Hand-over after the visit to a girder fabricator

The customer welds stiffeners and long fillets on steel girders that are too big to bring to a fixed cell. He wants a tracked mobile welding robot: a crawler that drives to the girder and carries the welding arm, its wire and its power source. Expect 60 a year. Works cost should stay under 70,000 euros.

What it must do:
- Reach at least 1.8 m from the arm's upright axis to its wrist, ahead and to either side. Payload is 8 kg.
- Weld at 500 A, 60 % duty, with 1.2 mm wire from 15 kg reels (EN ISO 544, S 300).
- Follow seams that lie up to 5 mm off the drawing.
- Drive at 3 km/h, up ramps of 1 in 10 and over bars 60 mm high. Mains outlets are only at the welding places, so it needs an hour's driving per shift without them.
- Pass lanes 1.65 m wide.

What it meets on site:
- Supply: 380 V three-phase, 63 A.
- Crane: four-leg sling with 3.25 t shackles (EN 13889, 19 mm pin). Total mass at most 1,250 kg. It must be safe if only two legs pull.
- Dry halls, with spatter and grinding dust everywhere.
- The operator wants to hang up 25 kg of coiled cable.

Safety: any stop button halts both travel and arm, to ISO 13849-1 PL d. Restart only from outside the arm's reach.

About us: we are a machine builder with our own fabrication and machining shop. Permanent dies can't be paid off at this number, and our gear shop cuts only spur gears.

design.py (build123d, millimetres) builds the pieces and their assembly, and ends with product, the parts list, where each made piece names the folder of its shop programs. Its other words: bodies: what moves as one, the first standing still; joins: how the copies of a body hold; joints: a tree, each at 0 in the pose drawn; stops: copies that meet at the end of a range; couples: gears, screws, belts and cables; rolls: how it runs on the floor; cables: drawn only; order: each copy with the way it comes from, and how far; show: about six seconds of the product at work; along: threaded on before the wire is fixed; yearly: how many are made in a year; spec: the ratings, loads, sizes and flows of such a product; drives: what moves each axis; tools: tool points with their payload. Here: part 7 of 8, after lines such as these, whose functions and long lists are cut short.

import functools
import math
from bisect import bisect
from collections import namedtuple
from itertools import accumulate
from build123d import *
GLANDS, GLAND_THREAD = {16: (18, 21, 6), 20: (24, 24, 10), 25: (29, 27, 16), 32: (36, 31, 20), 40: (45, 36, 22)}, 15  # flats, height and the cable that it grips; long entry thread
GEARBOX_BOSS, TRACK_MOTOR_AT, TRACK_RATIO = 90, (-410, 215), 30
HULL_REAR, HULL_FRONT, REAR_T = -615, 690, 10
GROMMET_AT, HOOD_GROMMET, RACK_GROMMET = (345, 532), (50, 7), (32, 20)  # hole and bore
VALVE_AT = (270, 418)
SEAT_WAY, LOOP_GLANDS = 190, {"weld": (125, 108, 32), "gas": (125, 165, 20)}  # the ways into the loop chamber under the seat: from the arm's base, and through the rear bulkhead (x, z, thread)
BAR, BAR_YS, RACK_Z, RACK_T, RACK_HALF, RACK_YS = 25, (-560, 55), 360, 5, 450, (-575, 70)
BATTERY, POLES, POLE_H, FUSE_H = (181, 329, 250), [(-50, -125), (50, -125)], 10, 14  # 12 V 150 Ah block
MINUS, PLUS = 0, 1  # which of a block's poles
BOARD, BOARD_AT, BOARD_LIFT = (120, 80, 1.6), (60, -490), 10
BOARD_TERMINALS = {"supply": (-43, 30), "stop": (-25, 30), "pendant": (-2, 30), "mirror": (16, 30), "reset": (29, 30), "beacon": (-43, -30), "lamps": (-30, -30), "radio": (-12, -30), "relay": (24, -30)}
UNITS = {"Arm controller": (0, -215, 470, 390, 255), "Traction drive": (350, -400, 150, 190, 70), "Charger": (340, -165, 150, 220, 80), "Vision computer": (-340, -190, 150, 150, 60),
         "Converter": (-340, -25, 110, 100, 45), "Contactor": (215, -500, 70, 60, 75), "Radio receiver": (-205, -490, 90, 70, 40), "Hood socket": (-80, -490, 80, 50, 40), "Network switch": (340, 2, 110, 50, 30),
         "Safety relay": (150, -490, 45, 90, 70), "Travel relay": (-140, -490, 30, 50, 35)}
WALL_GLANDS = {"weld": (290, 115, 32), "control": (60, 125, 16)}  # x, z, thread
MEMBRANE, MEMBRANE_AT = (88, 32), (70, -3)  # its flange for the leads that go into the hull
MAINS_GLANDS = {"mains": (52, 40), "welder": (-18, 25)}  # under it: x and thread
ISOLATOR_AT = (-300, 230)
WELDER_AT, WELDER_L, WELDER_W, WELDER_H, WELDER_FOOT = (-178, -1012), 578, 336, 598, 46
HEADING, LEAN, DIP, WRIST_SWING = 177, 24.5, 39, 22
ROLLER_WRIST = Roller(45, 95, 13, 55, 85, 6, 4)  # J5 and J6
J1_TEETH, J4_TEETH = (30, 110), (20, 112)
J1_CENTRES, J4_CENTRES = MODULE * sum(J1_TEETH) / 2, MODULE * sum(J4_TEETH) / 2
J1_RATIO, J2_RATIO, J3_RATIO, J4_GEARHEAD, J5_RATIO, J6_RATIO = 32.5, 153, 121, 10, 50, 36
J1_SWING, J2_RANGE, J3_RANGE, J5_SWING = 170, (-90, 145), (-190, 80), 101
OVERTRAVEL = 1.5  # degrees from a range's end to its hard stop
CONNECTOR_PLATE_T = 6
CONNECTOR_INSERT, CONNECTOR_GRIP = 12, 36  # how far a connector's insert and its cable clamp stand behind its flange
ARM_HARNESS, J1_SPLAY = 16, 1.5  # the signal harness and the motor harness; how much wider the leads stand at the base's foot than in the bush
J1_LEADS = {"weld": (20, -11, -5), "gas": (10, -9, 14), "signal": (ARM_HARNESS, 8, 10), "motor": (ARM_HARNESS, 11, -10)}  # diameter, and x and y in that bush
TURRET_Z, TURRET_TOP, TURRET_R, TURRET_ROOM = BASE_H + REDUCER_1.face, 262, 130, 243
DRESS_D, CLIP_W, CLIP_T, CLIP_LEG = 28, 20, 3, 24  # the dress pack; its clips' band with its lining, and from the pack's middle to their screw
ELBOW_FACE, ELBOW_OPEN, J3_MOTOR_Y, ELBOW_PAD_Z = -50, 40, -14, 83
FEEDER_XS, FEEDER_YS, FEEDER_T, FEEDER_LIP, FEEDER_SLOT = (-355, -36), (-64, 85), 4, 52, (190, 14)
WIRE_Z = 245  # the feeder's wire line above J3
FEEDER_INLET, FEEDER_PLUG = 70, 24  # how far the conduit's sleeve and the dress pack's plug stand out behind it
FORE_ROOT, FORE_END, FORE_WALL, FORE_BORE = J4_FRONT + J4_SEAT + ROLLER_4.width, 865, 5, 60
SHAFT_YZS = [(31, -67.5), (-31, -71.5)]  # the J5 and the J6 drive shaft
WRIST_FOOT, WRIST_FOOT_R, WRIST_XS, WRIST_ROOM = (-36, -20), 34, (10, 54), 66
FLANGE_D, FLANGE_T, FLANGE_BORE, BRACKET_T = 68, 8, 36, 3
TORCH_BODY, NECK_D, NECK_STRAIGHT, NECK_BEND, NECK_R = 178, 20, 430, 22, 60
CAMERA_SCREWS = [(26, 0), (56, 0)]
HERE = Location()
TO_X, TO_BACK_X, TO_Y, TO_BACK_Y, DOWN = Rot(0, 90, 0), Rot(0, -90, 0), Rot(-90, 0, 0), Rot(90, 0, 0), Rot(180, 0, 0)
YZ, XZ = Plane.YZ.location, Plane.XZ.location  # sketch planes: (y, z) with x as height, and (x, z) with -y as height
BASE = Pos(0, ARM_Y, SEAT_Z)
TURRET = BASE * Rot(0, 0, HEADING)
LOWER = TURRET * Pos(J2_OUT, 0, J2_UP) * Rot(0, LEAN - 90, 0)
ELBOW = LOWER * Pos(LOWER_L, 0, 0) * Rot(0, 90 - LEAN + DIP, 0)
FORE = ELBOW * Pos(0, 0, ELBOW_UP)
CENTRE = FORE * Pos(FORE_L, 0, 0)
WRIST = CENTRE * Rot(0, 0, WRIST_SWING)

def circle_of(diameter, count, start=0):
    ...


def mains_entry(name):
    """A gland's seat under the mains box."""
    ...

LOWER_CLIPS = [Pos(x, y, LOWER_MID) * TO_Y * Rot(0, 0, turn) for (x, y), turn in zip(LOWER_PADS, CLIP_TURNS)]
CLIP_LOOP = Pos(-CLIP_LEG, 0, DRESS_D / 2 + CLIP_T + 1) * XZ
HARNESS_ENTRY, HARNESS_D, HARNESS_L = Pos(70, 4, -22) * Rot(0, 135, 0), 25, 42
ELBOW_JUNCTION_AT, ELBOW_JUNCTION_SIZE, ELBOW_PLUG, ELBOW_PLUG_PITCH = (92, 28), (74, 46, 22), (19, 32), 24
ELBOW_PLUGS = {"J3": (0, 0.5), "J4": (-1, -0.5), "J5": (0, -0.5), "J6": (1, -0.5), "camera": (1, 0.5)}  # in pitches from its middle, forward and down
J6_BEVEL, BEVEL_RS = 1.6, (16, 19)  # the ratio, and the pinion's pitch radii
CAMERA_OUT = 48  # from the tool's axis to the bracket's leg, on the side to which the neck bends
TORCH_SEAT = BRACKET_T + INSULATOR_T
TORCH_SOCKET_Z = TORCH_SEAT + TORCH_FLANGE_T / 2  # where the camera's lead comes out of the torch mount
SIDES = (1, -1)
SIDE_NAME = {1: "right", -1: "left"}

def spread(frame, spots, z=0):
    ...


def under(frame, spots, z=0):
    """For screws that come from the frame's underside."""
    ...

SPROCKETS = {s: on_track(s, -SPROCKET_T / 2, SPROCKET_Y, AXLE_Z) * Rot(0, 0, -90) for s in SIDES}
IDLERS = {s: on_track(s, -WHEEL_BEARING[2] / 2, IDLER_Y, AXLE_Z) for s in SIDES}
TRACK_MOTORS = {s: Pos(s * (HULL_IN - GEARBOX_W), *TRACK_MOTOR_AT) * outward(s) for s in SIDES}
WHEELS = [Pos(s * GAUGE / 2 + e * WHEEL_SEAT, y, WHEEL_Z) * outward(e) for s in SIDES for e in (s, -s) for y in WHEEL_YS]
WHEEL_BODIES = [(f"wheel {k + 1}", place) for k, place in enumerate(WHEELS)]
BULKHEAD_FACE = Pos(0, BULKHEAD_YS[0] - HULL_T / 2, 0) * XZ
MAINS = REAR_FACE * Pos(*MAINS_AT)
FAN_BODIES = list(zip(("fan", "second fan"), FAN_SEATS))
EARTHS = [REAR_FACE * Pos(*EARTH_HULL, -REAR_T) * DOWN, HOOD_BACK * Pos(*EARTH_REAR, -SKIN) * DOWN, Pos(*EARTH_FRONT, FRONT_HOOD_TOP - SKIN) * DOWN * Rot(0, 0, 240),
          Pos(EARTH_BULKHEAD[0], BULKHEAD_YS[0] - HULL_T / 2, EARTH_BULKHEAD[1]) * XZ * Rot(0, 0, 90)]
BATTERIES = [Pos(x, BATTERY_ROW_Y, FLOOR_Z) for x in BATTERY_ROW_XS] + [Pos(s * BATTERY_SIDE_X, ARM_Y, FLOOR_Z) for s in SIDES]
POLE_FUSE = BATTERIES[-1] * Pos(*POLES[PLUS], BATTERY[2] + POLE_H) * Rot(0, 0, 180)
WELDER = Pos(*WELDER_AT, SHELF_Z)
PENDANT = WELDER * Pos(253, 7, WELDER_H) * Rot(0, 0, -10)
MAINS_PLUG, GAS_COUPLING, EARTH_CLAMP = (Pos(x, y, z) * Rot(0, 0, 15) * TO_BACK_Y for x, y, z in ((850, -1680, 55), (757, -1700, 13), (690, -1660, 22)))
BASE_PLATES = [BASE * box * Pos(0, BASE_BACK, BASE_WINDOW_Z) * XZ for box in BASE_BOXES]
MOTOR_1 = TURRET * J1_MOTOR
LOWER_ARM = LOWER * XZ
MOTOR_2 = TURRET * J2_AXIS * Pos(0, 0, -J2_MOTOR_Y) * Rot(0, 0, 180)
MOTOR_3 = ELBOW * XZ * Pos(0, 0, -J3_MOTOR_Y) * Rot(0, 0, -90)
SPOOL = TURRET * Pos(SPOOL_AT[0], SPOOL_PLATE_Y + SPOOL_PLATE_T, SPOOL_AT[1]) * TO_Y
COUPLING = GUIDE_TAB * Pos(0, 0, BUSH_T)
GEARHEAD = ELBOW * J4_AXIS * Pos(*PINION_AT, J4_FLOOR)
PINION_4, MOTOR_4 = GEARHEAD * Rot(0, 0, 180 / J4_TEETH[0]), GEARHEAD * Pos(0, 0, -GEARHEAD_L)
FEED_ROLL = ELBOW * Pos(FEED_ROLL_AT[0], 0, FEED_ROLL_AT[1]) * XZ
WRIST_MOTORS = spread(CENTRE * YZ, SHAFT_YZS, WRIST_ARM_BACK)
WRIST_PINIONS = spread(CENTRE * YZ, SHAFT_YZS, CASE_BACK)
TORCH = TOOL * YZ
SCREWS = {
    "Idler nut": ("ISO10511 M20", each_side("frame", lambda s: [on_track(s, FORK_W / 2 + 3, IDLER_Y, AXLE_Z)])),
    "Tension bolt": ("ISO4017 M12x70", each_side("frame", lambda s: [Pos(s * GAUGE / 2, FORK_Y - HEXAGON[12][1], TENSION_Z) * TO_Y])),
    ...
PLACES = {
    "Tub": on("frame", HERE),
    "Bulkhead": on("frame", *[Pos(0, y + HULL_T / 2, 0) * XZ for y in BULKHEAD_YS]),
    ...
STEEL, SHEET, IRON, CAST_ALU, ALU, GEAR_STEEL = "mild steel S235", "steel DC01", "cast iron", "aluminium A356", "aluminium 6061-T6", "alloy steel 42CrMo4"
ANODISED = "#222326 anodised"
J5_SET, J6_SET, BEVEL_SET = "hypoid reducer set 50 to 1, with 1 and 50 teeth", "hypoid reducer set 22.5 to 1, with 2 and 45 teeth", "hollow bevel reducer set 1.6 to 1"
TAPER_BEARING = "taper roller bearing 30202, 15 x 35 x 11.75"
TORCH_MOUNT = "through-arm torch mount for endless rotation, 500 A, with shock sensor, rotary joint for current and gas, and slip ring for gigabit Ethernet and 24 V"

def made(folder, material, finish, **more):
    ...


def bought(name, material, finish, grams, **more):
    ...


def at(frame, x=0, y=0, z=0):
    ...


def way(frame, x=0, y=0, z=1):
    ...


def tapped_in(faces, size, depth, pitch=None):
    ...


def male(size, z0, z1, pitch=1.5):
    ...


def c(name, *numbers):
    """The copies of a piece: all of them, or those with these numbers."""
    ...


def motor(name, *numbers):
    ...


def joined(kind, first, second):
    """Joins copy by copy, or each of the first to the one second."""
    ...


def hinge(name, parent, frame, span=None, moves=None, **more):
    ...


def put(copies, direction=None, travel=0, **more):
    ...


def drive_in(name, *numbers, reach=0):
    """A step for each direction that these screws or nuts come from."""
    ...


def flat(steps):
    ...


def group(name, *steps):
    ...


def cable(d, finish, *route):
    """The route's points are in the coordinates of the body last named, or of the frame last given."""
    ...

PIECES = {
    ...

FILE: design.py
    "Bevel pinion": bought(BEVEL_SET, "alloy steel", "bright steel", 130, threads=tapped_in([Pos(0, 0, -74.5) * DOWN], 5, 11.5)),
    "Bevel ring": bought(BEVEL_SET, "alloy steel", "bright steel", 380, threads=tapped_in(spread(HERE, circle_of(ROLLER_WRIST.inner_pcd, 6), WRIST_XS[1]), 4, 12)),
    "Wrist O-ring": {"bought": "ORING 41x2"},
    "Taper cup": bought(TAPER_BEARING, "bearing steel 100Cr6", "ground steel", 16),
    "Taper cone": bought(TAPER_BEARING, "bearing steel 100Cr6 ring and rollers, pressed steel cage", "ground steel", 34),
    "Pinion shim": bought("shim ring DIN 988 25 x 35 x 0.5, chosen on assembly", "steel", "bright steel", 1.8),
    "Cone spacer": made("cone_spacer", "steel C45", "ground steel"),
    "Gear case": made("gear_case", ALU, ANODISED),
    "Case lid": made("case_lid", "aluminium 5052-H32", ANODISED),
    "Wrist outer ring": bought("sealed bolted crossed roller bearing 45 x 95 x 13, static 19 kN", "bearing steel", "blackened steel", 310),
    "Wrist inner ring": bought("sealed bolted crossed roller bearing 45 x 95 x 13, static 19 kN", "bearing steel", "ground steel", 210),
    "Wrist": made("wrist", ALU, ANODISED),
    "Tool flange": made("tool_flange", "steel C45", "blackened steel"),
    "Tool dowel": {"bought": "ISO2338 4x12"},
    "Camera bracket": made("camera_bracket", "aluminium 5052-H32", ANODISED),
    "Camera": bought("laser seam camera 24 V 8 W, IP65, gigabit Ethernet", "aluminium", "black paint", 320, threads=tapped_in(under(YZ, [(y, z) for z, y in CAMERA_SCREWS], CAMERA_OUT + BRACKET_T), 4, 9)),
    "Torch insulator": made("torch_insulator", "phenolic laminate", "#5a3a22 plastic"),
    "Torch body": bought(TORCH_MOUNT, "aluminium", "black paint", 950, threads=tapped_in([Pos(0, 0, TORCH_BODY)], 16, 22, 1.5) + tapped_in([Pos(0, 0, 138) * turn * Pos(0, 0, 22) for turn in (TO_Y, TO_BACK_Y)], 4, 10)),
    "Torch swivel": bought(TORCH_MOUNT, "brass", "brass", 250),
    "Torch cover": bought("cover of the torch mount", "PA6", "#1e1e22 plastic", 130),
    "Neck": bought("long torch neck 22 degrees with nozzle 24 x 73 and contact tip 1.2", "copper", "#16121e paint", 620, threads=male(16, TORCH_BODY - 20, TORCH_BODY)),
    "Nozzle": bought("long torch neck 22 degrees with nozzle 24 x 73 and contact tip 1.2", "copper", "#2a2030 paint", 85),
    "Contact tip": bought("long torch neck 22 degrees with nozzle 24 x 73 and contact tip 1.2", "copper", "copper", 28),
    **{name: {"bought": designation} for name, (designation, _) in SCREWS.items()},
}

BODIES = {}
for name, places in PLACES.items():
    for copy, (body_name, _) in zip(c(name), places):
        BODIES.setdefault(body_name, []).append(copy)

UP, BELOW, AHEAD, BEHIND = [0, 0, 1], [0, 0, -1], [0, 1, 0], [0, -1, 0]
LEFT, RIGHT = way(TURRET, 0, 1, 0), way(TURRET, 0, -1, 0)  # the arm's own sides
OUT, BACK = way(FORE, 1, 0, 0), way(FORE, -1, 0, 0)
ABOVE, UNDER = way(FORE), way(FORE, z=-1)
TIP = way(TORCH)
WELDER_PARTS = [copy for part in ("case", "bezel", "grille", "socket", "keys", "display", "dial", "foot", "eye") for copy in c(f"Welder {part}")]


def per_side(name, side):
    """The copies of a piece on the right (1) or the left (-1)."""
    every = c(name)
    return every[:len(every) // 2] if side > 0 else every[len(every) // 2:]


def numbers(copies):
    return [int(copy.rpartition("-")[2]) for copy in copies]


def reducer(k):
    return c(f"J{k} case") + c(f"J{k} carrier") + c(f"J{k} crank gear")


def track_frame_welds(s):
    lower, upper, caps = per_side("Lower beam", s), per_side("Upper beam", s), per_side("Beam cap", s)
    return [*joined("weld", upper + caps[:1] + per_side("Beam nose", s) + per_side("Outrigger", s) + per_side("Wheel axle", s), lower), *joined("weld", caps[1:] + per_side("Beam nose", s) + per_side("Guide strip", s), upper),
            *joined("weld", per_side("Mount plate", s), per_side("Outrigger", s)), *joined("weld", per_side("Fork leg", s) + per_side("Fork tongue", s), per_side("Fork web", s)),
            [f"{SIDE_NAME[s].title()} tray rim-1", f"{SIDE_NAME[s].title()} tray floor-1", "weld"], [f"{SIDE_NAME[s].title()} edge trim-1", f"{SIDE_NAME[s].title()} tray rim-1", "clamp"]]


# Screws in tapped holes are set with threadlocker, which also seals the grease plugs and the through holes of the grease rooms;
# those rooms' flanges and the gear case's lid lie on liquid gasket. Neither film is drawn or listed
# With its two set screws slack, each idler fork slides in its beam, 29 back or 17 forward, on the tension bolt's head; here it is clamped, and part of the frame
# To change the row's batteries, both hoods come off, the arm's two harnesses are unplugged at the base, and the rack is unscrewed, tipped up by its eye and locked; here it is screwed down, and part of the frame
JOINS = [
    *joined("weld", c("Bulkhead") + c("Seat web") + c("Rear wall") + c("Front wall") + c("Rack bar") + c("Deck") + c("Row well") + c("Side well") + c("Side rib") + c("Doubler") + c("Tray pad"), c("Tub")),
    *joined("weld", c("Doubler"), c("Rear wall")),
    *joined("weld", c("Doubler"), c("Rack bar", 1)),
    *joined("weld", c("Doubler"), [per_side("Side rib", s)[0] for s in SIDES]),
    *joined("weld", c("Bulkhead") + c("Seat web"), c("Arm seat")),
    *joined("weld", c("Rear wall") + c("Front wall") + c("Side rib"), c("Deck")),
    *joined("weld", c("Lifting lug") + c("Lug rib"), c("Tub")),
    *joined("weld", c("Lifting lug") + c("Lug rib"), c("Deck")),
    *joined("weld", c("Earth stud"), c("Rear wall") + c("Hood back") + c("Front hood") + c("Bulkhead", 1)),
    *joined("weld", c("Rack lug"), c("Rear wall")),
    *joined("weld", c("Rack lug"), c("Rack bar", 1)),
    *[join for s in SIDES for join in track_frame_welds(s)],
    *joined("weld", c("Hood back") + c("Hood step"), c("Rear hood")),
    *joined("weld", c("Vent baffle") + c("Hood skirt"), 3 * c("Front hood") + c("Hood insert")),
    *joined("weld", c("Apron rim"), c("Apron")),
    *joined("weld", c("Shelf arm") + c("Rail") + c("Post") + c("Guard"), c("Shelf")),
    *joined("weld", c("Shelf flange"), c("Shelf arm")),
    *joined("weld", c("Foot plate"), c("Shelf arm", 1)),
    *joined("weld", c("Foot plate") + c("Post cap"), c("Post")),
    *joined("weld", c("Post socket"), c("Post cap")),
    *joined("weld", c("Post cap") + c("Hoop bar"), c("Hoop")),
    *joined("glue", c("Battery packing"), 4 * c("Row well") + c("Side well")),
    *joined("glue", c("Horn cap"), c("Hoop")),
    *joined("press", c("Wheel bearing outer ring"), c("Road wheel") + c("Idler")),
    *joined("snap", c("Bore circlip"), c("Road wheel") + c("Idler")),
    *joined("snap", c("Shaft circlip"), [f"Wheel axle-{k // 6 * 3 + k % 3 + 1}" for k in range(len(WHEELS))]),
    *joined("press", c("Hub cap"), c("Road wheel")),
    *joined("snap", c("Handle"), 2 * c("Rear hood") + c("Hood back")),
    *joined("press", c("Isolator key"), c("Isolator")),  # the key is held by a bayonet
    *joined("press", c("Clinch nut"), c("Front hood")),
    *joined("press", c("Arm bush"), c("Lower arm")),
    *joined("press", c("Turret bush") + c("Elbow bush") + c("Forearm bush"), c("Turret") + c("Elbow") + c("Forearm")),
    *joined("rests", c("Pendant"), c("Welder case")),
    *joined("press", c("Base dowel") + c("Shoulder dowel"), 2 * c("Arm seat") + 2 * c("Turret")),  # m6 pins in blind H7 holes, drawn at their nominal size
    *joined("press", c("Arm dowel") + c("Tool dowel"), 2 * c("Elbow") + 2 * c("Forearm") + 2 * c("Wrist arm") + c("Tool flange") + c("Torch insulator")),  # likewise
    *joined("press", c("J2 stop dowel") + c("J3 stop dowel"), 2 * c("Shoulder") + 2 * c("Elbow")),
    *joined("press", c("Shaft seal") + c("Pinion seal"), c("Turret") + c("Elbow") + 2 * c("Wrist arm")),
    *joined("clamp", c("Bellows"), c("Wrist motor rotor")),
    *joined("press", c("Taper cone"), 2 * c("J5 pinion") + 2 * c("J6 pinion") + 2 * c("Bevel pinion")),
    *joined("press", c("Taper cup", 5, 6), c("J5 ring gear")),
]

FORWARD = TO_BACK_X  # a wheel that turns about this z rolls the robot forward
JOINTS = [
    hinge("J1", "frame", TURRET, [90 - HEADING - J1_SWING, 90 - HEADING + J1_SWING], "turret"),
    hinge("J2", "turret", LOWER * TO_Y, [end - LEAN for end in J2_RANGE], "lower arm"),
    hinge("J3", "lower arm", ELBOW * TO_Y, [end + LEAN - DIP for end in J3_RANGE], "elbow"),
    hinge("J4", "elbow", FORE * TO_X, [-190, 190], "forearm"),
    hinge("J5", "forearm", CENTRE, [-J5_SWING - WRIST_SWING, J5_SWING - WRIST_SWING], "wrist"),
    hinge("J6", "wrist", TORCH, [-450, 450], "flange"),
    hinge("J1 gear", "turret", TURRET),
    hinge("J1 rotor", "turret", MOTOR_1 * DOWN),
    hinge("J2 rotor", "turret", MOTOR_2 * DOWN),
    hinge("J3 rotor", "elbow", MOTOR_3 * DOWN),
    hinge("J4 pinion", "elbow", GEARHEAD),
    hinge("J4 rotor", "elbow", MOTOR_4),
    hinge("J5 rotor", "forearm", WRIST_MOTORS[0]),
    hinge("J6 shaft", "wrist", WRIST),
    hinge("J6 rotor", "forearm", WRIST_MOTORS[1]),
    hinge("torch swivel", "flange", TORCH),
    hinge("spool", "turret", SPOOL, holds_by=["Spool hub-1", "Spool stem-1"]),
    hinge("feed roll", "elbow", FEED_ROLL),
    *[hinge(name, "frame", seat) for name, seat in FAN_BODIES],
    *[hinge(f"{SIDE_NAME[s]} {part}", "frame", Pos(frames[s].position) * FORWARD) for s in SIDES for part, frames in (("sprocket", SPROCKETS), ("rotor", TRACK_MOTORS), ("idler", IDLERS))],
    *[hinge(name, "frame", Pos(place.position) * FORWARD) for name, place in WHEEL_BODIES],
]
MEETINGS = {"J1": 2 * [["J1 stop bolt-1", "J1 stop-1"]], "J2": [["Lower arm-1", copy] for copy in c("J2 damper", 1, 2)], "J3": [["Lower arm-1", copy] for copy in c("J3 damper", 2, 1)]}
STOPS = [{"joint": joint["name"], "at": end + over, "between": pair} for joint in JOINTS[:3] for end, over, pair in zip(joint["range"], (-OVERTRAVEL, OVERTRAVEL), MEETINGS[joint["name"]])]


def geared(follows, drive, ratio, follower, driver, **more):
    return {"follows": follows, "drive": drive, "ratio": ratio, "between": [follower, driver], **more}


def on_belt(follows, follower, side):
    return {"follows": follows, "drive": f"{SIDE_NAME[side]} sprocket", "between": [follower, *per_side("Sprocket", side)], "belt": per_side("Track", side)[0]}


COUPLES = [
    geared("J1 gear", "J1", J1_RATIO, "J1 centre gear-1", "J1 carrier-1", unit=True),
    geared("J1 rotor", "J1 gear", -J1_TEETH[1] / J1_TEETH[0], "J1 pinion-1", "J1 centre gear-1"),
    geared("J2 rotor", "J2", J2_RATIO, "J2 input gear-1", "J2 carrier-1", unit=True),
    geared("J3 rotor", "J3", -J3_RATIO, "J3 input gear-1", "J3 carrier-1", unit=True),
    geared("J4 pinion", "J4", -J4_TEETH[1] / J4_TEETH[0], "J4 pinion-1", "J4 wheel-1"),
    geared("J4 rotor", "J4 pinion", J4_GEARHEAD, "J4 motor rotor-1", "Gearhead output-1", unit=True),
    geared("J5 rotor", "J5", J5_RATIO, "J5 pinion-1", "J5 ring gear-1", unit=True),
    geared("J6 shaft", "J6", J6_BEVEL, "Bevel pinion-1", "Bevel ring-1", unit=True),
    geared("J6 rotor", "J6 shaft", J6_RATIO / J6_BEVEL, "J6 pinion-1", "J6 ring gear-1", unit=True),  # J5's turning adds to it, as the drive's "with" says
    *[geared(f"{SIDE_NAME[s]} rotor", f"{SIDE_NAME[s]} sprocket", TRACK_RATIO, *per_side("Gearbox input", s), *per_side("Gearbox output", s), unit=True) for s in SIDES],
    *[on_belt(f"{SIDE_NAME[s]} idler", *per_side("Idler", s), s) for s in SIDES],
    *[on_belt(f"wheel {k}", f"Road wheel-{k}", s) for s in SIDES for k in numbers(per_side("Road wheel", s))],  # these roll on the track's lower run
]


def drive(joint, name, number, rated, peak, speed, **more):
    return {"joint": joint, "by": [f"{name} stator-{number}", f"{name} rotor-{number}"], "rated": rated, "peak": peak, "speed": speed, "brake": True, **more}


DRIVES = [
    drive("J1", "Main motor", 1, 490, 1000, 210),
    drive("J2", "Main motor", 2, 780, 1500, 210),
    drive("J3", "J3 motor", 1, 310, 600, 220),
    drive("J4", "J4 motor", 1, 64, 150, 430),
    drive("J5", "Wrist motor", 1, 25, 70, 450),
    drive("J6", "Wrist motor", 2, 17, 45, 720, **{"with": "J5"}),
    drive("right sprocket", "Track motor", 1, 386, 770, 600),
    drive("left sprocket", "Track motor", 2, 386, 770, 600),
    {"joint": "feed roll", "by": ["Feeder frame-1", "Feed roll-1"], "rated": 4, "peak": 8, "speed": 1200},
    *[{"joint": name, "by": c("Fan frame", k) + c("Fan rotor", k), "rated": 0.02, "peak": 0.04, "speed": 25500} for k, (name, _) in enumerate(FAN_BODIES, 1)],
]


def wheel_group(k, wheel, place):
    return group(f"wheel {k}", put([wheel]), put([f"Wheel bearing outer ring-{k}", f"Wheel bearing inner ring-{k}"], way(place), 40), put([f"Bore circlip-{k}"], way(place), 20))


def running_gear(s):
    side, out, inward, mine = SIDE_NAME[s], [s, 0, 0], [-s, 0, 0], lambda name: per_side(name, s)
    wheels, idler, spacers = numbers(mine("Road wheel")), len(WHEELS) + numbers(mine("Idler"))[0], mine("Idler spacer")
    screw = lambda name, **more: drive_in(name, *numbers(mine(name)), **more)
    return [
        [wheel_group(k, f"Road wheel-{k}", WHEELS[k - 1]) for k in wheels],
        wheel_group(idler, *mine("Idler"), IDLERS[s]),
        group(f"{side} idler", put([f"@wheel {idler}"]), put(spacers[:1], inward, 20), put(spacers[1:], out, 20)),
        group(f"{side} fork", put(mine("Fork web")), put(mine("Fork leg")[:1], [-1, 0, 0], 20), put(mine("Fork leg")[1:], [1, 0, 0], 20), put(mine("Fork tongue"), BEHIND, 20),
              put([f"@{side} idler"], AHEAD, 200), put(mine("Idler axle"), inward, 170), put(mine("Idler washer"), out, 30), screw("Idler nut")),
        group(f"{side} tensioner", put(mine("Tension bolt")), put(mine("Tension nut"), BEHIND, 50)),
        group(f"{side} track frame", put(mine("Lower beam")), put(mine("Upper beam"), UP, 20), put(mine("Guide strip"), AHEAD, 300), put(mine("Beam cap"), BEHIND, 20), put(mine("Beam nose"), AHEAD, 20), put(mine("Outrigger"), inward, 20),
              put(mine("Mount plate"), inward, 20), put(mine("Wheel axle"), out, 130),
              [[put([f"@wheel {k}" for k in row], direction, 60), put([f"Shaft circlip-{k}" for k in row], direction, 20), put([f"Hub cap-{k}" for k in row], direction, 20)] for row, direction in ((wheels[:3], out), (wheels[3:], inward))],
              put([f"@{side} tensioner"], AHEAD, 40), put([f"@{side} fork"], AHEAD, 240), screw("Tongue screw")),
        put([f"{side.title()} gearbox case-1", *mine("Gearbox output"), *mine("Gearbox input")], BEHIND, 300),
        screw("Gearbox bolt"),
        put(motor("Track motor", *numbers(mine("Sprocket"))), path=[[-s * 55, 0, 0], [0, 0, 320]]),
        screw("Track motor screw", reach=280),
        put(mine("Sprocket"), out, 30),
        screw("Sprocket bolt"),
        put([f"@{side} track frame"], out, 200),
        screw("Mount screw", reach=140),
        put(mine("Track"), in_place="wound"),  # the endless band is levered over sprocket and idler with the fork run back
    ]


def earth(k):
    """An earth wire's tag and nut."""
    return [put(c("Earth tag", k), way(EARTHS[k - 1]), 14), drive_in("Earth nut", k, reach=14)]


def tray(s):
    name = SIDE_NAME[s].title()
    return [group(f"{SIDE_NAME[s]} tray", put(c(f"{name} tray floor")), put(c(f"{name} tray rim"), [s, 0, 0], 240), put(c(f"{name} edge trim"), UP, 20)), put([f"@{SIDE_NAME[s]} tray"], [s, 0, 0], 100)]


def socket(k, name):
    """A connector is screwed to its plate, and this to the base."""
    out, screws = way(BASE_PLATES[k - 1]), range(4 * k - 3, 4 * k + 1)
    return [group(f"socket {k}", put(c("Connector plate", k)), put(c(name), out, 40), drive_in("Socket screw", *screws)), put([f"@socket {k}"], out, 40), drive_in("Connector screw", *screws)]


def taper(k):
    return c("Taper cup", k) + c("Taper cone", k)


def hard_stop(k):
    """The dampers are screwed into their block, and this goes onto its dowels."""
    dampers = [put([copy], way(place), 20) for copy, (_, place) in zip(c(f"J{k} damper"), PLACES[f"J{k} damper"])]
    return [put(c(f"J{k} stop dowel"), RIGHT, 30), group(f"J{k} stop", put(c(f"J{k} stop")), dampers), put([f"@J{k} stop"], RIGHT, 50), drive_in(f"J{k} stop screw")]


def wrist_drive(k):
    return [group(f"pinion {k}", put(c(f"J{k + 4} pinion")), put(taper(2 * k), OUT, 60), put(taper(2 * k - 1), BACK, 120), put(c("Pinion key", k), way(WRIST_PINIONS[k - 1], 1, 0, 0), 10)),
            group(f"wrist motor {k}", put(motor("Wrist motor", k)), put(c("Bellows", k), OUT, 30))]


ORDER = flat([
    # the hull is welded up
    put(c("Tub")), put(c("Row well") + c("Side well"), UP, 400), put(c("Bulkhead"), UP, 400), put(c("Seat web"), UP, 400), put(c("Arm seat"), UP, 240), put(c("Side rib") + c("Lug rib"), UP, 400), put(c("Doubler"), UP, 400), put(c("Rack bar"), UP, 130),
    put(c("Rear wall"), BEHIND, 20), put(c("Rack lug"), UP, 100), put(c("Earth stud", 1), AHEAD, 20), put(c("Earth stud", 4), BEHIND, 20),
    put(c("Front wall"), AHEAD, 20), put(c("Deck"), UP, 20), [put(per_side(name, s), [s, 0, 0], 20) for name in ("Lifting lug", "Tray pad") for s in SIDES],
    [running_gear(s) for s in SIDES],
    # what goes through the hull's walls
    [[put(c(f"Gland M{thread}", 1), BEHIND, 30), put(c(f"Gland nut M{thread}", 1), AHEAD, 14)] for _, _, thread in WALL_GLANDS.values()], earth(1), earth(4),
    [[put(c(f"Gland M{thread}")[-1:], path=[[0, -46, 0], [0, 0, 400]]), put(c(f"Gland nut M{thread}")[-1:], path=[[0, 20, 0], [-x, 170, 0], [0, 0, 400]])] for x, _, thread in LOOP_GLANDS.values()],
    group("mains box", put(c("Mains box") + c("Mains handle")), put(c("Gland M25") + c("Gland M40"), BELOW, 30)), put(["@mains box"], BEHIND, 30), put(c("Mains box screw"), path=[[0, 100, 0], [0, 0, 200]]),
    put(c("Isolator"), path=[[0, 24, 0], [300, 0, 0], [0, 200, 0], [0, 0, 240]]), put(c("Isolator nut"), BEHIND, 20), put(c("Isolator key"), BEHIND, 20),
    put(c("Front panel"), AHEAD, 20), drive_in("Panel screw"), [put(c("Lamp", k) + c("Lamp lens", k), AHEAD, 60) for k in (1, 2)], drive_in("Lamp screw", reach=130),
    # batteries and the equipment rack
    put(c("Battery packing", 1, 3, 5), UP, 400), put(c("Battery packing", 2, 4, 6), UP, 400),
    put(c("Battery"), UP, 400), put(c("Row strap") + c("Side strap"), UP, 140), drive_in("Strap rod"), drive_in("Strap nut"), put(c("Pole fuse"), UP, 140), drive_in("Pole screw"),
    group("rack", put(c("Rack")), put(c("Rack eye"), UP, 20), drive_in("Rack eye nut")), put(["@rack"], UP, 100), [put(per_side("Rack pivot", s), [-s, 0, 0], 30) for s in SIDES], drive_in("Rack screw"),
    put(c("Rack grommet"), UP, 20), put([copy for name in UNITS for copy in c(name)], UP, 100), drive_in("Unit screw"),
    put(c("Board spacer"), UP, 100), put(c("Stop board"), UP, 100), drive_in("Board screw"),
    # the arm's foot
    group("base", put(c("Base")), socket(1, "Base connector"), socket(2, "Motor connector"), put(c("Cable pipe"), UP, 20), put(c("J1 stop"), UP, 20), drive_in("J1 stop screw")),
    group("arm foot", put(c("Turret")), put(c("Shaft seal", 1), BELOW, 80), put(c("Shoulder dowel"), UP, 20), put(c("Shoulder"), UP, 30), drive_in("Shoulder screw"), drive_in("Grease plug", 1, 2, 3, 4),
          drive_in("J1 stop bolt"), put(reducer(1) + c("J1 centre gear"), BELOW, 60), drive_in("J1 case screw"), put(["@base"], BELOW, 160), drive_in("J1 carrier screw")),
    put(c("Base dowel"), UP, 20), put(["@arm foot"], UP, 220), drive_in("Base bolt"), put(c("Turret bush"), path=[[0, 0, 20], [120 * v for v in LEFT]]),
    [[group(f"apron {k}", put(c("Apron", k)), put(c("Apron rim", k), UP, 20)), put([f"@apron {k}"], side, 100)] for k, side in ((1, LEFT), (2, RIGHT))], drive_in("Apron screw"),
    # trays
    [tray(s) for s in SIDES], drive_in("Tray screw"),
    put(c("Gusset"), BEHIND, 20), drive_in("Gusset bolt"), drive_in("Tray bolt"), drive_in("Tray nut"), put(c("Gas valve") + c("Gas lever"), BEHIND, 30),
    # shelf and power source
    group("shelf", put(c("Shelf")), put(c("Shelf arm"), BELOW, 60), put(c("Shelf flange"), AHEAD, 20), put(c("Rail"), UP, 20), put(c("Post"), UP, 80), put(c("Foot plate"), BELOW, 20), put(c("Post socket"), UP, 50), put(c("Post cap"), UP, 20),
          put(c("Hoop"), UP, 20), put(c("Hoop bar"), UP, 100), put(c("Guard"), BEHIND, 120), put(c("Horn cap"), UP, 20)),
    put(["@shelf"], BEHIND, 30), drive_in("Shelf screw", reach=120),
    put(WELDER_PARTS, path=[[0, 0, 50], [700, 0, 0]]), drive_in("Welder screw"),
    # J1 motor and shoulder
    group("J1 motor", put(motor("Main motor", 1)), put(c("J1 pinion"), BELOW, 50), drive_in("Pinion set screw")),
    put(["@J1 motor"], UP, 60), drive_in("Main motor screw", 1, 2, 3, 4),
    group("J2 motor", put(motor("Main motor", 2)), put(c("J2 input gear"), RIGHT, 50), drive_in("J2 draw bolt")),
    put(reducer(2), RIGHT, 50), drive_in("J2 case screw"), hard_stop(2), put(["@J2 motor"], LEFT, 120), drive_in("Main motor screw", 5, 6, 7, 8, reach=180), put(c("Motor guard"), LEFT, 160), drive_in("Motor guard screw"),
    group("lower arm", put(c("Lower arm")), drive_in("Grease plug", 11, 12, reach=90), put(c("Dress clip"), way(LOWER_ARM, 0, 1, 0), 20), drive_in("Dress clip screw")),
    put(["@lower arm"], RIGHT, 50), drive_in("J2 carrier screw"), put(c("Arm bush"), LEFT, 20), put(c("J2 lid"), RIGHT, 20),
    # elbow
    group("J3 motor", put(motor("J3 motor")), put(c("J3 input gear"), RIGHT, 40), drive_in("J3 draw bolt")),
    group("J4 motor", put(c("Gearhead case") + c("Gearhead output") + motor("J4 motor")), put(c("J4 pinion"), OUT, 20), put(c("J4 pinion washer"), OUT, 10), drive_in("J4 pinion screw")),
    group("elbow", put(c("Elbow")), put(c("Elbow bush"), way(ELBOW * HARNESS_ENTRY), 30), drive_in("Grease plug", 5, 6, 7, 8), put(reducer(3), RIGHT, 40), drive_in("J3 case screw"), hard_stop(3),
          put(c("Elbow junction"), LEFT, 60), drive_in("Elbow junction screw", reach=60), put(["@J3 motor"], LEFT, 120), drive_in("J3 motor screw"),
          put(c("Arm dowel", 1, 2), OUT, 20), put(c("Shaft seal", 2), OUT, 50), put(["@J4 motor"], OUT, 220), drive_in("Gearhead screw"), put(c("Elbow cover"), LEFT, 90), drive_in("Elbow cover screw")),
    put(["@elbow"], LEFT, 30), drive_in("J3 carrier screw"), put(c("J3 lid"), RIGHT, 20), drive_in("Lid screw"),
    # forearm
    group("forearm tube", put(c("Forearm")), put(c("Forearm bush"), BACK, 40), put(c("Arm dowel", 3, 4), OUT, 20), drive_in("Pad screw")),
    group("forearm", put(c("J4 plate")), put(c("J4 outer ring") + c("J4 inner ring"), OUT, 20), drive_in("J4 bearing screw"), put(c("J4 wheel"), BACK, 30), put(["@forearm tube"], OUT, 20), drive_in("J4 wheel screw")),
    put(["@forearm"], OUT, 60), drive_in("J4 plate screw"), put(c("Cowl", 1), LEFT, 100), put(c("Cowl", 2), RIGHT, 100), drive_in("Cowl screw"),
    # wrist
    wrist_drive(1), wrist_drive(2),
    group("J5 hub", put(c("J5 ring gear")), put(taper(5), ABOVE, 20), put(c("Cone spacer"), UNDER, 30), put(taper(6), UNDER, 20), put(c("Bevel pinion"), ABOVE, 50)),
    group("bevel ring", put(c("Bevel ring")), put(c("Wrist O-ring"), way(TORCH, z=-1), 10)),
    group("wrist arm", put(c("Wrist arm")), put(c("Pinion seal"), OUT, 20), put(c("Arm dowel", 5, 6), OUT, 20)),
    group("hand", put(c("Wrist")), put(["@bevel ring"], TIP, 60), put(c("Wrist outer ring", 2) + c("Wrist inner ring", 2), TIP, 20), drive_in("J6 bearing screw"), put(c("Tool flange"), TIP, 20), drive_in("Flange screw"),
          put(c("Tool dowel", 1), TIP, 20)),
    group("wrist", put(c("Gear case")), drive_in("Grease plug", 9, 10), put(c("Wrist outer ring", 1) + c("Wrist inner ring", 1), ABOVE, 20), drive_in("J5 bearing screw"), put(["@J5 hub"], UNDER, 70), put(["@hand"], ABOVE, 40), drive_in("Wrist screw"),
          put(c("Pinion shim", 2, 4), BACK, 60), put(["@pinion 1"], BACK, 90), put(["@pinion 2"], BACK, 90), put(c("Pinion shim", 1, 3), BACK, 110),
          put(c("J6 ring gear"), UNDER, 30), drive_in("J6 gear screw"), put(c("Case lid"), UNDER, 20), drive_in("Case lid screw"),
          put(["@wrist arm"], BACK, 110), drive_in("Gear case screw"), put(["@wrist motor 1"], BACK, 70), put(["@wrist motor 2"], BACK, 70), drive_in("Wrist motor screw")),
    put(["@wrist"], OUT, 120), drive_in("Wrist arm screw"),
    # torch, feeder and wire
    group("camera", put(c("Camera bracket")), put(c("Camera"), way(TORCH, 1, 0, 0), 20), drive_in("Camera screw")),
    put(["@camera"], TIP, 20), put(c("Torch insulator"), TIP, 130), drive_in("Insulator screw"), put(c("Tool dowel", 2), TIP, 20),
    put(c("Torch body") + c("Torch swivel"), TIP, 80), drive_in("Torch screw"), put(c("Torch cover"), TIP, 180), drive_in("Torch cover screw"), put(c("Neck") + c("Nozzle") + c("Contact tip"), TIP, 30),
    put(c("Feeder bracket"), ABOVE, 40), drive_in("Feeder bracket screw"), put(c("Feeder bush", 1, 2, 3, 4), ABOVE, 10),
    put(c("Feeder frame") + c("Feeder plate") + c("Feed roll"), ABOVE, 30), put(c("Feeder bush", 5, 6, 7, 8), UNDER, 10), drive_in("Feeder screw"),
    group("spool bracket", put(c("Spool bracket")), put(c("Guide bush", 1), way(COUPLING), 10), put(c("Guide bush", 2), way(COUPLING, z=-1), 10),
          put(c("Conduit coupling"), way(COUPLING), 30), put(c("Coupling nut"), way(COUPLING, z=-1), 20),
          put(c("Spool stem") + c("Spool hub"), LEFT, 30), drive_in("Spool stem nut")),
    put(["@spool bracket"], path=[[0, 0, 50], [200 * v for v in LEFT]]), drive_in("Spool bracket screw", reach=320),
    put(c("Turret junction"), path=[[0, 0, 50], way(TURRET, -300, 0, 0)]), put(c("Dress junction"), way(TURRET, -1, 0, 0), 100), drive_in("Junction screw"), put(c("Spool") + c("Wire coil"), LEFT, 110),
    put(c("Spool nut"), LEFT, 30),  # it is screwed into the hub; its thread isn't drawn
    # the hoods go on last, and come off with the arm in place
    group("front hood", put(c("Front hood")), put(c("Vent baffle") + c("Hood skirt", 1), BELOW, 60), drive_in("Clinch nut"), put(c("Earth stud", 3), BELOW, 20), earth(3)),
    group("hood insert", put(c("Hood insert")), put(c("Hood skirt", 2), BELOW, 20)),
    group("rear hood", put(c("Rear hood")), put(c("Hood back"), BEHIND, 20), put(c("Hood step"), AHEAD, 20), put(c("Earth stud", 2), AHEAD, 20), earth(2),
          [put([copy], way(place), 30) for copy, (_, place) in zip(c("Handle"), PLACES["Handle"])], put(c("Fan filter"), AHEAD, 20), put(c("Fan frame") + c("Fan rotor"), AHEAD, 20), drive_in("Fan screw"), drive_in("Fan nut", reach=14),
          put(c("Latch keeper"), BEHIND, 20), drive_in("Keeper screw"), drive_in("Keeper nut", reach=10),
          put(c("Grommet"), BEHIND, 20), put(c("Stop button") + c("Stop head"), BEHIND, 60), put(c("Stop nut"), AHEAD, 60), put(c("Aerial"), UP, 20), put(c("Aerial nut"), BELOW, 20),
          put(c("Beacon base") + c("Beacon lens"), UP, 20), drive_in("Beacon screw")),
    put(["@front hood"], path=[[0, 0, 14], [0, 720, 0]]), put(["@hood insert"], path=[[0, 0, 72], [0, -146, 0], [0, 0, 40], [0, -254, 0]]), drive_in("Insert screw"), put(["@rear hood"], UP, 220), drive_in("Hood screw"),
    [put(c("Latch", k) + c("Latch grip", k), path=[[0, 0, 6], [0, -40, 0]]) for k in (1, 2)], drive_in("Latch screw"),
    put(c("Pendant") + c("Pendant keys") + c("Pendant stop"), UP, 60), put(c("Mains plug") + c("Gas coupling") + c("Return plug"), UP, 100),
])


def pose(*angles, **more):
    """The torch cable holds the swivel back by as much as J6 turns."""
    return {**{f"J{k}": angle for k, angle in enumerate(angles, 1)}, "torch swivel": -angles[-1], **more}


SHOW = [
    {"move": pose(0, -6, -1, -6, 1, -4, **{"feed roll": 720, "spool": 90}), "seconds": 0.7, "steady": True, "light": True},
    {"move": pose(-1, -11, -4, -12, 3, -7, **{"feed roll": 1440, "spool": 180}), "seconds": 0.7, "steady": True},
    {"move": pose(-10, -40, 10, 20, -22, 60), "seconds": 0.7},
    {"move": pose(-87, -40, 10, 56, -46, 120, roll=400), "seconds": 1.2},
    {"move": pose(-162, 2, -3, 56, -46, -21), "seconds": 1.3},
    {"move": pose(-174, -2, 3, 52, -37, -38, **{"feed roll": 2160, "spool": 270}), "seconds": 0.7, "steady": True},
    {"move": pose(-186, -2, 7, 39, -23, -52, **{"feed roll": 2880, "spool": 360}), "seconds": 0.7, "steady": True},
]

# Supply rails
#   380 V three-phase, 63 A, from the tether to the mains box outside the hull, whose lockable disconnector ends it all: power source (40 A), arm controller (8 A), charger (3 A).
#   Earth, from the mains box's terminals by 16 mm2 to a stud each on the hull and the rear hood, from a bulkhead's stud to the front hood, and in their own leads to the power source, the controller and the arm.
#   72 V, from six batteries in series, each one's plus to the next one's minus, through a 150 A fuse on the last plus pole and the isolator, in 25 mm2:
#   behind the contactor two traction drives (47 A each, 120 A for seconds); ahead of its contacts, on a branch fuse, the converter (5 A).
#   The charger (20 A) joins that pole by a 30 A fuse of its own, on the batteries' side of the isolator; only its minus goes to the contactor's minus stud.
#   24 V, 15 A, from the converter: stop board, vision computer, network switch, radio receiver, both fans; through the stop board's 5 A fuse the safety relay, the contactor's coil, beacon and lamps.
#   Weld current, 500 A at 39 V and 60 % duty, in 95 mm2, from the power source through J1 and the dress pack to the feeder and the torch; the return goes straight to the work.
#   What it makes live stands on insulators: the wire on the plastic spool and hub, the conduit's coupling and the feeder on bushes, the torch on its disc.
# Drivers
#   Motors J1 to J6: the arm controller's six amplifiers, on a bus of 540 V, by the screened motor harness (600/1000 V) through the motor connector, the turret's and the elbow's junction.
#   J1 and J2 (6 A, 16 A at peak) have cores of 2.5 mm2, as has the earth, and its 40 A poles; J3 (8 A at peak) has 1 mm2, J4 to J6 (4 A at most) 0.75 mm2, and these its 16 A poles.
#   Their brakes (24 V) and encoders: the controller's brake outputs and encoder inputs, by the signal harness through the base connector and the same junctions.
#   Track motors with their brakes and Hall encoders: a traction drive each, by one hybrid lead of 3 x 10 mm2; the drives take their speeds from the radio receiver,
#   which lets them run only while the arm controller reports the arm at rest and the arc off.
#   The travel relay's NC contact bridges that report at the controller's terminals while the controller's 24 V brake supply is off, as it is without the mains.
#   Its NO contact shows the controller that the other is open; until it does, the arm's brakes stay on, and if it opens during work, the controller drops them and ends the arc.
#   Feeder motor (24 V, 5 A), its encoder, the gas valve and the torch's shock sensor: the arm controller, by ten cores of the signal harness to the turret's junction,
#   the feeder lead to the dress junction, and the dress pack; the sensor's pair goes on in the torch cable.
#   Seam camera: the vision computer, by the network switch and the signal harness; from the elbow its lead runs beside the torch cable, through J4 and the hollow wrist, to the torch mount's slip ring.
# Stops
#   The buttons on the hood and on the pendant, whose contacts the controller brings out, and the receiver's stop contacts each break both channels of the safety relay;
#   the stop board puts them in series. The relay's contacts open the contactor, the safe torque off of both traction drives, and both channels of the controller's stop input.
#   It closes again only by the receiver's reset contact, worked at the radio transmitter from outside the arm's reach, and only if the contactor's mirror contact shows it open.
#   The beacon burns whenever the 24 V is on. It, the fans and the hood's stop button are plugged in at the hood socket.
#   On any stop the brakes fall, and the controller ends the arc by the power source's control lead.
# Two fans blow filtered air in at the back, onto the controller, and over the rack and the batteries; it leaves over the baffles of the front hood's vents and between the hood's skirt and the apron's rim, and so keeps dust out.
RUBBER, ORANGE, RED, GREY_LEAD, GREEN_YELLOW = "black rubber", "#f0a040 rubber", "#c8283c plastic", "grey rubber", "#8cb428 plastic"


def gland(name, *depths):
    """Points on a gland's axis, that far inside the hull."""
    x, z, _ = WALL_GLANDS[name]
    return [(x, HULL_REAR + depth, z) for depth in depths]


def box_gland(name):
    """The points by which a cable goes up through a gland into the mains box."""
    return [MAINS * mains_entry(name), (0, 0, GLANDS[MAINS_GLANDS[name][1]][1] + 8), (0, 0, 10), (0, 0, -GLAND_THREAD - 3)]


def loop_gland(name):
    """The points by which a lead goes through its gland into the loop chamber; those after them are in the base's coordinates."""
    x, z, thread = LOOP_GLANDS[name]
    return [BULKHEAD_FACE, (x, z, GLANDS[thread][1] + 4), (x, z, -GLAND_THREAD), BASE]


def connector_clamp(k):
    """The points by which a harness leaves its connector's cable clamp; those after them are in the base's coordinates."""
    return [BASE_PLATES[k - 1] * Pos(0, 0, CONNECTOR_PLATE_T), (0, 0, -CONNECTOR_INSERT), (0, 0, -CONNECTOR_GRIP), BASE]


def through_j1(name):
    """The points by which a lead rises from its loop to the turret's bush. The four lie untwisted with the arm straight ahead, in the middle of J1's range."""
    _, x, y = J1_LEADS[name]
    return [BASE * Rot(0, 0, 90), (J1_SPLAY * x, J1_SPLAY * y, 0), "turret", (x, y, TURRET_TOP)]


def membrane(k):
    """The points by which a lead leaves the mains box's membrane flange for the hull."""
    return [at(MAINS * Pos(*MEMBRANE_AT), MEMBRANE[0] * (k - 1.5) / 4, 0, -REAR_T - out) for out in (2, 12)]


def pole(battery, which, dx=0, dy=0):
    """A point on the side of a battery's pole."""
    return at(BATTERIES[battery - 1] * Pos(*POLES[which], BATTERY[2] + 6), 9 * dx, 9 * dy)


def lid(name, dx=0, dy=0, side=1, rise=45):
    """The two points by which a lead comes down onto a unit's lid."""
    x, y, _, _, height = UNITS[name]
    return [(side * x + dx, y + dy, RACK_Z + RACK_T + height + up) for up in (rise, 0)]


def terminal(name):
    """The points by which a lead comes down beside the stop board and into a terminal's side."""
    x, y = BOARD_TERMINALS[name]
    return [(BOARD_AT[0] + x, BOARD_AT[1] + y + math.copysign(out, y), RACK_Z + RACK_T + BOARD_LIFT + BOARD[2] + up) for out, up in ((34, 36), (24, 11), (4.6, 4))]


def tag(k):
    """The points by which a wire comes into an earth stud's tag."""
    return [at(EARTHS[k - 1], 50, 0, 7), at(EARTHS[k - 1], 26.5, 0, 4.4)]


def elbow_plug(name):
    """The points by which a lead leaves its plug on the elbow's junction."""
    (x, z), (u, v), top = ELBOW_JUNCTION_AT, ELBOW_PLUGS[name], J3_MOTOR_Y + 2 + ELBOW_JUNCTION_SIZE[2] + ELBOW_PLUG[1]
    return [(x + ELBOW_PLUG_PITCH * u, top + out, z - ELBOW_PLUG_PITCH * v) for out in (0, 1)]


def lead(d, start, *via_and_end, finish=GREY_LEAD):
    """From one lid or terminal to another."""
    *via, end = via_and_end
    return cable(d, finish, *start[::-1], *via, *end)


def wrist_lead(k, across, *bends):
    """From its plug by these bends to J4's bore, and along the forearm's floor to its motor."""
    y, z = SHAFT_YZS[k]
    return cable(5, RUBBER, "elbow", *elbow_plug(f"J{k + 5}"), *bends, (150, across, 180), (200, across, 180),
                 "forearm", (260, across, -16), (500, across, -26), (700, across, -28), (738, y / 2, -38), (748, y, z + 14), (FORE_END - 107, y, z))


CABLES = [
    # tether, gas and weld return
    cable(22, RUBBER, MAINS_PLUG, (0, 0, 0), (0, 0, -50), HERE, (765, -1535, 16), (640, -1380, 12), (575, -1200, 14), (550, -1075, 75), (470, -990, 178), (300, -905, 188), (59, -853, 176), (-83, -730, 108), (-140, -675, 159), *box_gland("mains")),
    cable(16, ORANGE, GAS_COUPLING, (0, 0, 0), (0, 0, -50), HERE, (665, -1451, 32), (596, -1190, 9), (520, -960, 20), (485, -900, 130), (470, -830, 290), (440, -770, 385), (400, -710, 418), (355, -658, 419), (VALVE_AT[0] + 30, HULL_REAR - 28, VALVE_AT[1])),
    cable(20, RUBBER, WELDER, (582, -70, 60), (612, -70, 44), HERE, (480, -1090, 270), (505, -1105, 170), (520, -1150, 50), (570, -1300, 9), (650, -1500, 12), EARTH_CLAMP, (0, 0, -50), (0, 0, 0)),
    # power source
    cable(16, RUBBER, (WELDER_AT[0], -930, 430), (-215, -929, 417), (-265, -903, 371), (-271, -820, 318), (-297, -791, 268), (-273, -758, 133), (-210, -675, 150), *box_gland("welder")),
    cable(6, RUBBER, (WELDER_AT[0], -1120, 820), (-205, -1135, 850), (-170, -1185, 915), (-105, -1192, 895), (-85, -1196, 804), (-139, -1198, 658), (-237, -1186, 526), (-269, -1184, 387), (-195, -1192, 305), (0, -1200, 273),
          (420, -1195, 275), (476, -1190, 270), (488, -1150, 225), (440, -1050, 170), (150, -800, 130), *gland("control", -80, -40, -20, 8, 25), (60, -520, 122), (-10, -480, 92), (-70, -400, 92), (-30, -340, 130), (20, -375, 240), (55, -380, 330), (60, -380, RACK_Z + RACK_T)),
    cable(7, RUBBER, PENDANT, (190, -30, 30), (222, -45, 28), HERE, (310, -1160, 885), (280, -1190, 845), (193, -1188, 764), (14, -1188, 682), (-140, -1188, 672), (-186, -1182, 745), (-191, -1100, 780), (-192, -850, 755), (-120, -775, 700),
          (150, -680, 672), (276, -594, 664), (316, -502, 648), (388, -465, 566), (437, -330, 512), (500, -240, 464), (560, -260, 425), (610, -380, 385), (670, -300, 376), (640, -50, 373), (690, 200, 373), (670, 500, 376), (625, 620, 400),
          (575, 480, 378), (600, 200, 380), (560, -40, 400), (530, -150, 455), (470, -240, 474), (400, -360, 554), (325, -450, 638), (305, -600, 660), (320, -680, 600), (340, -670, 540), (GROMMET_AT[0], -614, GROMMET_AT[1]), (339, -556, 541),
          (268, -519, 587), (159, -542, 622), (92, -502, 621), (121, -456, 588), (169, -435, 567), (180, -410, 560)),
    cable(6, RUBBER, PENDANT, (25, -78, 28), HERE, (86, -1130, 890), (92, -1182, 868), (125, -1189, 835), (171, -1189, 830), (205, -1186, 858), (200, -1150, 882), PENDANT, (130, -78, 24)),  # the pendant's strap
    # Weld current, in extra-fine-stranded robot cable, and gas, through J1 to the dress pack; both are rated for a twist of 180 degrees a metre each way.
    # Each lies free for 1200, in a loop under the arm's seat, between its gland in the bulkhead and the turret's bush.
    cable(20, RUBBER, WELDER, (582, 70, 60), (612, 70, 45), HERE, (480, -935, 264), (483, -913, 172), (393, -856, 113), *gland("weld", -110, -30, 20), (292, -460, 105), (311, -375, 105), (382, -320, 105), (405, -240, 106), (412, -128, 105), (411, 0, 105), (350, 68, 104),
          (206, 44, 105), (174, 47, 106), (148, 62, 107), (131, 88, 108), *loop_gland("weld"),
          (119, -118, -151), (122, -71, -155), (139, 29, -150), (122, 104, -122), (68, 154, -97), (-6, 173, -95), (-79, 163, -121), (-125, 120, -144), (-137, 57, -155), (-112, -2, -149), (-64, -36, -122), (-16, -37, -73),
          *through_j1("weld"), (-17, 8, 305), (-35, 42, 331), (-68, 82, 333), (-113, 102, 327), (-152, 105, 332), (-181, 102, 349), (-205, 97, 380)),
    cable(10, ORANGE, (VALVE_AT[0], HULL_REAR + REAR_T + 6, VALVE_AT[1]), (287, -577, 416), (313, -568, 400), (346, -585, 355), (361, -560, 317), (384, -481, 319), (415, -345, 322), (425, -240, 275), (420, 20, 265), (332, 76, 215), (170, 56, 168), (134, 84, 166),
          *loop_gland("gas"), (123, -111, -74), (134, 5, -37), (142, 113, -64), (95, 171, -105), (2, 176, -141), (-78, 176, -139), (-124, 149, -136), (-144, 97, -134), (-132, -8, -142), (-84, -53, -93),
          *through_j1("gas"), (-40, 36, 309), (-87, 83, 313), (-137, 107, 299), (-173, 113, 305), (-201, 110, 329), (-222, 97, 380)),
    # Two clips hold the dress pack on the lower arm's back; it is 1200 long below them for J2's range, and 1000 above them for J3's.
    cable(DRESS_D, RUBBER, "turret", (-205, 97, 430), (-204, 92, 440), (-195, 46, 515), (-166, -18, 543), (-132, -86, 536), (-110, -130, 526), (-59, -223, 517), (2, -300, 572), (42, -314, 683),
          "lower arm", (316, 170, 262), (402, 185, 190), (471, 155, 125), (551, 115, 97), *[at(clip * CLIP_LOOP) for clip in LOWER_CLIPS[::-1]], (774, 120, 224), (796, 180, 268), (799, 265, 257), (804, 326, 189),
          "elbow", (-350, -102, -103), (-399, -18, -62), (-466, 23, -6), (-530, 25, 78), (-513, 8, 163), (-437, -1, 201), (-340 - FEEDER_PLUG, 0, 180)),
    cable(3, "white plastic", "elbow", (-340, 56, 130), (-395, 52, 62), (-442, 37, -16), (-452, 16, -44), (-446, -6, -34), (-426, 2, -10), (-382, 48, 44), (FEEDER_XS[0], 72, ELBOW_PAD_Z + 2)),  # the tie that it slides in
    # wire
    cable(1.2, "copper", "turret", (-135, 190, 755), (-240, 190, 716), COUPLING, (0, 0, -40), (0, 0, -20)),
    cable(10, RED, "turret", COUPLING, (0, 0, 34), (0, 0, 70), TURRET, (-521, 190, 779), (-605, 180, 689), (-605, 170, 569), (-539, 160, 460), (-449, 150, 427), (-324, 100, 440), (-209, 30, 490), (-71, 0, 618), "lower arm", LOWER, (250, 40, 211), (455, 45, 249),
          "elbow", (-314, 50, -142), (-500, 50, 110), (-520, 38, 205), (-478, 27, 250), (-430, 24, WIRE_Z + 14), (-345 - FEEDER_INLET, 24, WIRE_Z + 14)),
    # The torch cable is 1257 long, for the 1247 that the ends of J5's range take; its slack lies in a bow. Only J4 twists it, by 150 degrees a metre at most.
    cable(24, RUBBER, "elbow", (5, 27, WIRE_Z), (30, 26, WIRE_Z - 2), (91, 13, 220), (150, -1, 203), (200, -3, 202), "forearm", (260, -3, 7), (400, -14, 14), (550, -23, 16), (700, 18, 10), (770, 26, 8), (826, 10, 6), (870, -26, 5),
          (915, -64, 3), (965, -79, 3), (1016, -63, 2), (1065, -29, 1), "wrist", (14, -4, 0), (55, -3, 0), "torch swivel", (-3, 0, TORCH_SEAT - 5)),
    # the signal harness and the motor harness, from the controller to the base
    cable(ARM_HARNESS, RUBBER, (170, -20, 430), (170, 30, 428), (173, 80, 400), (159, 119, 345), BASE_PLATES[0], (112, 3, 72), (70, 0, 72)),
    cable(ARM_HARNESS, RUBBER, (-170, -20, 430), (-170, 30, 428), (-170, 85, 404), (-169, 156, 337), (-165, 243, 276), (-167, 353, 259), (-222, 456, 275), (-195, 536, 296), BASE_PLATES[1], (108, -3, 68), (70, 0, 72)),
    # Through J1 both are robot cable, rated for a twist of 180 degrees a metre each way; each lies free for 1100, in a loop under the seat, between its connector's clamp and the turret's bush.
    cable(ARM_HARNESS, RUBBER, *connector_clamp(1), (-6, -60, 59), (-23, -20, 40), (-60, 35, -21), (-60, 91, -53), (-25, 145, -67), (35, 169, -72), (97, 153, -80), (136, 106, -99), (135, 49, -125), (96, 4, -139), (41, -16, -124), (-2, -9, -79),
          *through_j1("signal"), (3, 26, 301), (-11, 72, 343), (-17, 88, 366), (-24, 102, 405)),
    cable(ARM_HARNESS, RUBBER, *connector_clamp(2), (3, 68, 59), (12, 31, 47), (28, 0, 25), (65, -46, -30), (76, -98, -82), (49, -145, -125), (-10, -174, -151), (-81, -168, -156), (-131, -124, -147), (-139, -60, -129), (-101, -9, -107), (-17, 14, -68),
          *through_j1("motor"), (4, 12, 313), (-30, 65, 350), (-40, 82, 368), (-52, 102, 405)),
    cable(9, RUBBER, "turret", (-80, 100, 405), (-84, 102, 378), (-98, 96, 356), (-J1_CENTRES, 81, 348)),
    cable(9, RUBBER, "turret", (-7, 104, 420), (14, 102, 404), (34, 80, 380), (57, 61, 377)),
    cable(10, RUBBER, "turret", (-97, 104, 440), (-122, 103, 435), (-148, 100, 412), (-172, 98, 406)),  # feeder lead
    # Its loops over J2 and round J3 are each about 700 long, for the 590 and 600 that the ends of their ranges take; the bushes hold it between them.
    cable(14, RUBBER, "turret", (-52, 104, 475), (-51, 102, 525), (-28, 78, 605), (-8, 15, 685), (-35, -41, 770), (5, -52, 824), (65, -50, 812), (91, -35, 741), (97, -55, 692),
          "lower arm", (216, 62, 95), (217, 62, 122), (238, 64, 153), (284, 75, 166), (370, 80, 149), (580, 60, 147), (642, 48, 160), (683, 39, 142), (699, 36, 110), (699, 37, 86),
          "elbow", (-22, -52, -149), (-73, -35, -153), (-135, -55, -137), (-161, -57, -86), (-146, -41, -46), (-104, -17, -41), (-61, -1, -81), (-21, 1, -117), (41, 9, -145), (95, 13, -131), (116, 9, -99), (107, 3, -60),
          (85, 4, -37), (72, 2, -18), (68, -1, 5)),
    cable(7, RUBBER, "elbow", *elbow_plug("J3"), (90, 76, 20), (75, 90, 9), (61, 81, -7), (57, 57, -12), (57, 55, -12)),
    cable(6, RUBBER, "elbow", *elbow_plug("J4"), (63, 70, 46), (44, 74, 68), (29, 42, 83), (24, 28, 90)),
    wrist_lead(0, 7, (89, 65, 47), (79, 68, 70), (75, 37, 89), (79, 31, 110), (84, 31, 151), (116, 7, 179)),
    wrist_lead(1, -7, (112, 63, 47), (103, 63, 69), (108, 36, 87), (106, 38, 118), (89, 45, 145), (92, 18, 172), (118, -4, 180)),
    cable(5, RUBBER, "elbow", *elbow_plug("camera"), (111, 64, 20), (95, 71, 44), (99, 43, 67), (103, 36, 80), (98, 35, 110), (102, 36, 150), (122, 22, 182), (150, 17, 189), (200, 17, 189),
          "forearm", (260, 16, -3), (400, 0, 0), (550, -20, -2), (700, 22, -7), (770, 29, -8), (825, 11, -10), (870, -23, -11), (915, -61, -12), (965, -78, -13), (1013, -56, -12), (1059, -17, -9),
          "wrist", (14, 11, -3), (55, 12, 0), "torch swivel", (12.5, 0, TORCH_SEAT - 5)),  # the camera's lead follows the torch cable, with the same slack
    cable(5, RUBBER, "flange", (0, FLANGE_D / 2, TORCH_SOCKET_Z), (1, 50, TORCH_SOCKET_Z), (18, 67, 27), (48, 66, 36), (66, 44, 42), (CAMERA_OUT + 20, 20, 42)),
    # 72 V
    *[cable(10, RED, pole(k, PLUS, 1), pole(k + 1, MINUS, -1)) for k in (1, 2, 3)],
    cable(10, RED, pole(4, PLUS, 1), (401, -242, 333), (436, -161, 302), (432, 30, 298), (370, 120, 300), (306, 170, 333), pole(5, MINUS, dy=-1)),
    cable(10, RED, pole(5, PLUS, dy=-1), (385, 160, 337), (300, 100, 320), (160, 90, 280), (-160, 85, 275), (-310, 85, 275), (-388, 166, 332), pole(6, MINUS, dy=-1)),
    cable(10, RED, at(POLE_FUSE, 11, 36, FUSE_H / 2), (-325, 140, 344), (-420, 60, 305), (-432, -230, 300), (-385, -320, 300), (-335, -400, 298), (-302, -494, 279), (-300, -535, 238), (ISOLATOR_AT[0], HULL_REAR + REAR_T + 42, ISOLATOR_AT[1])),
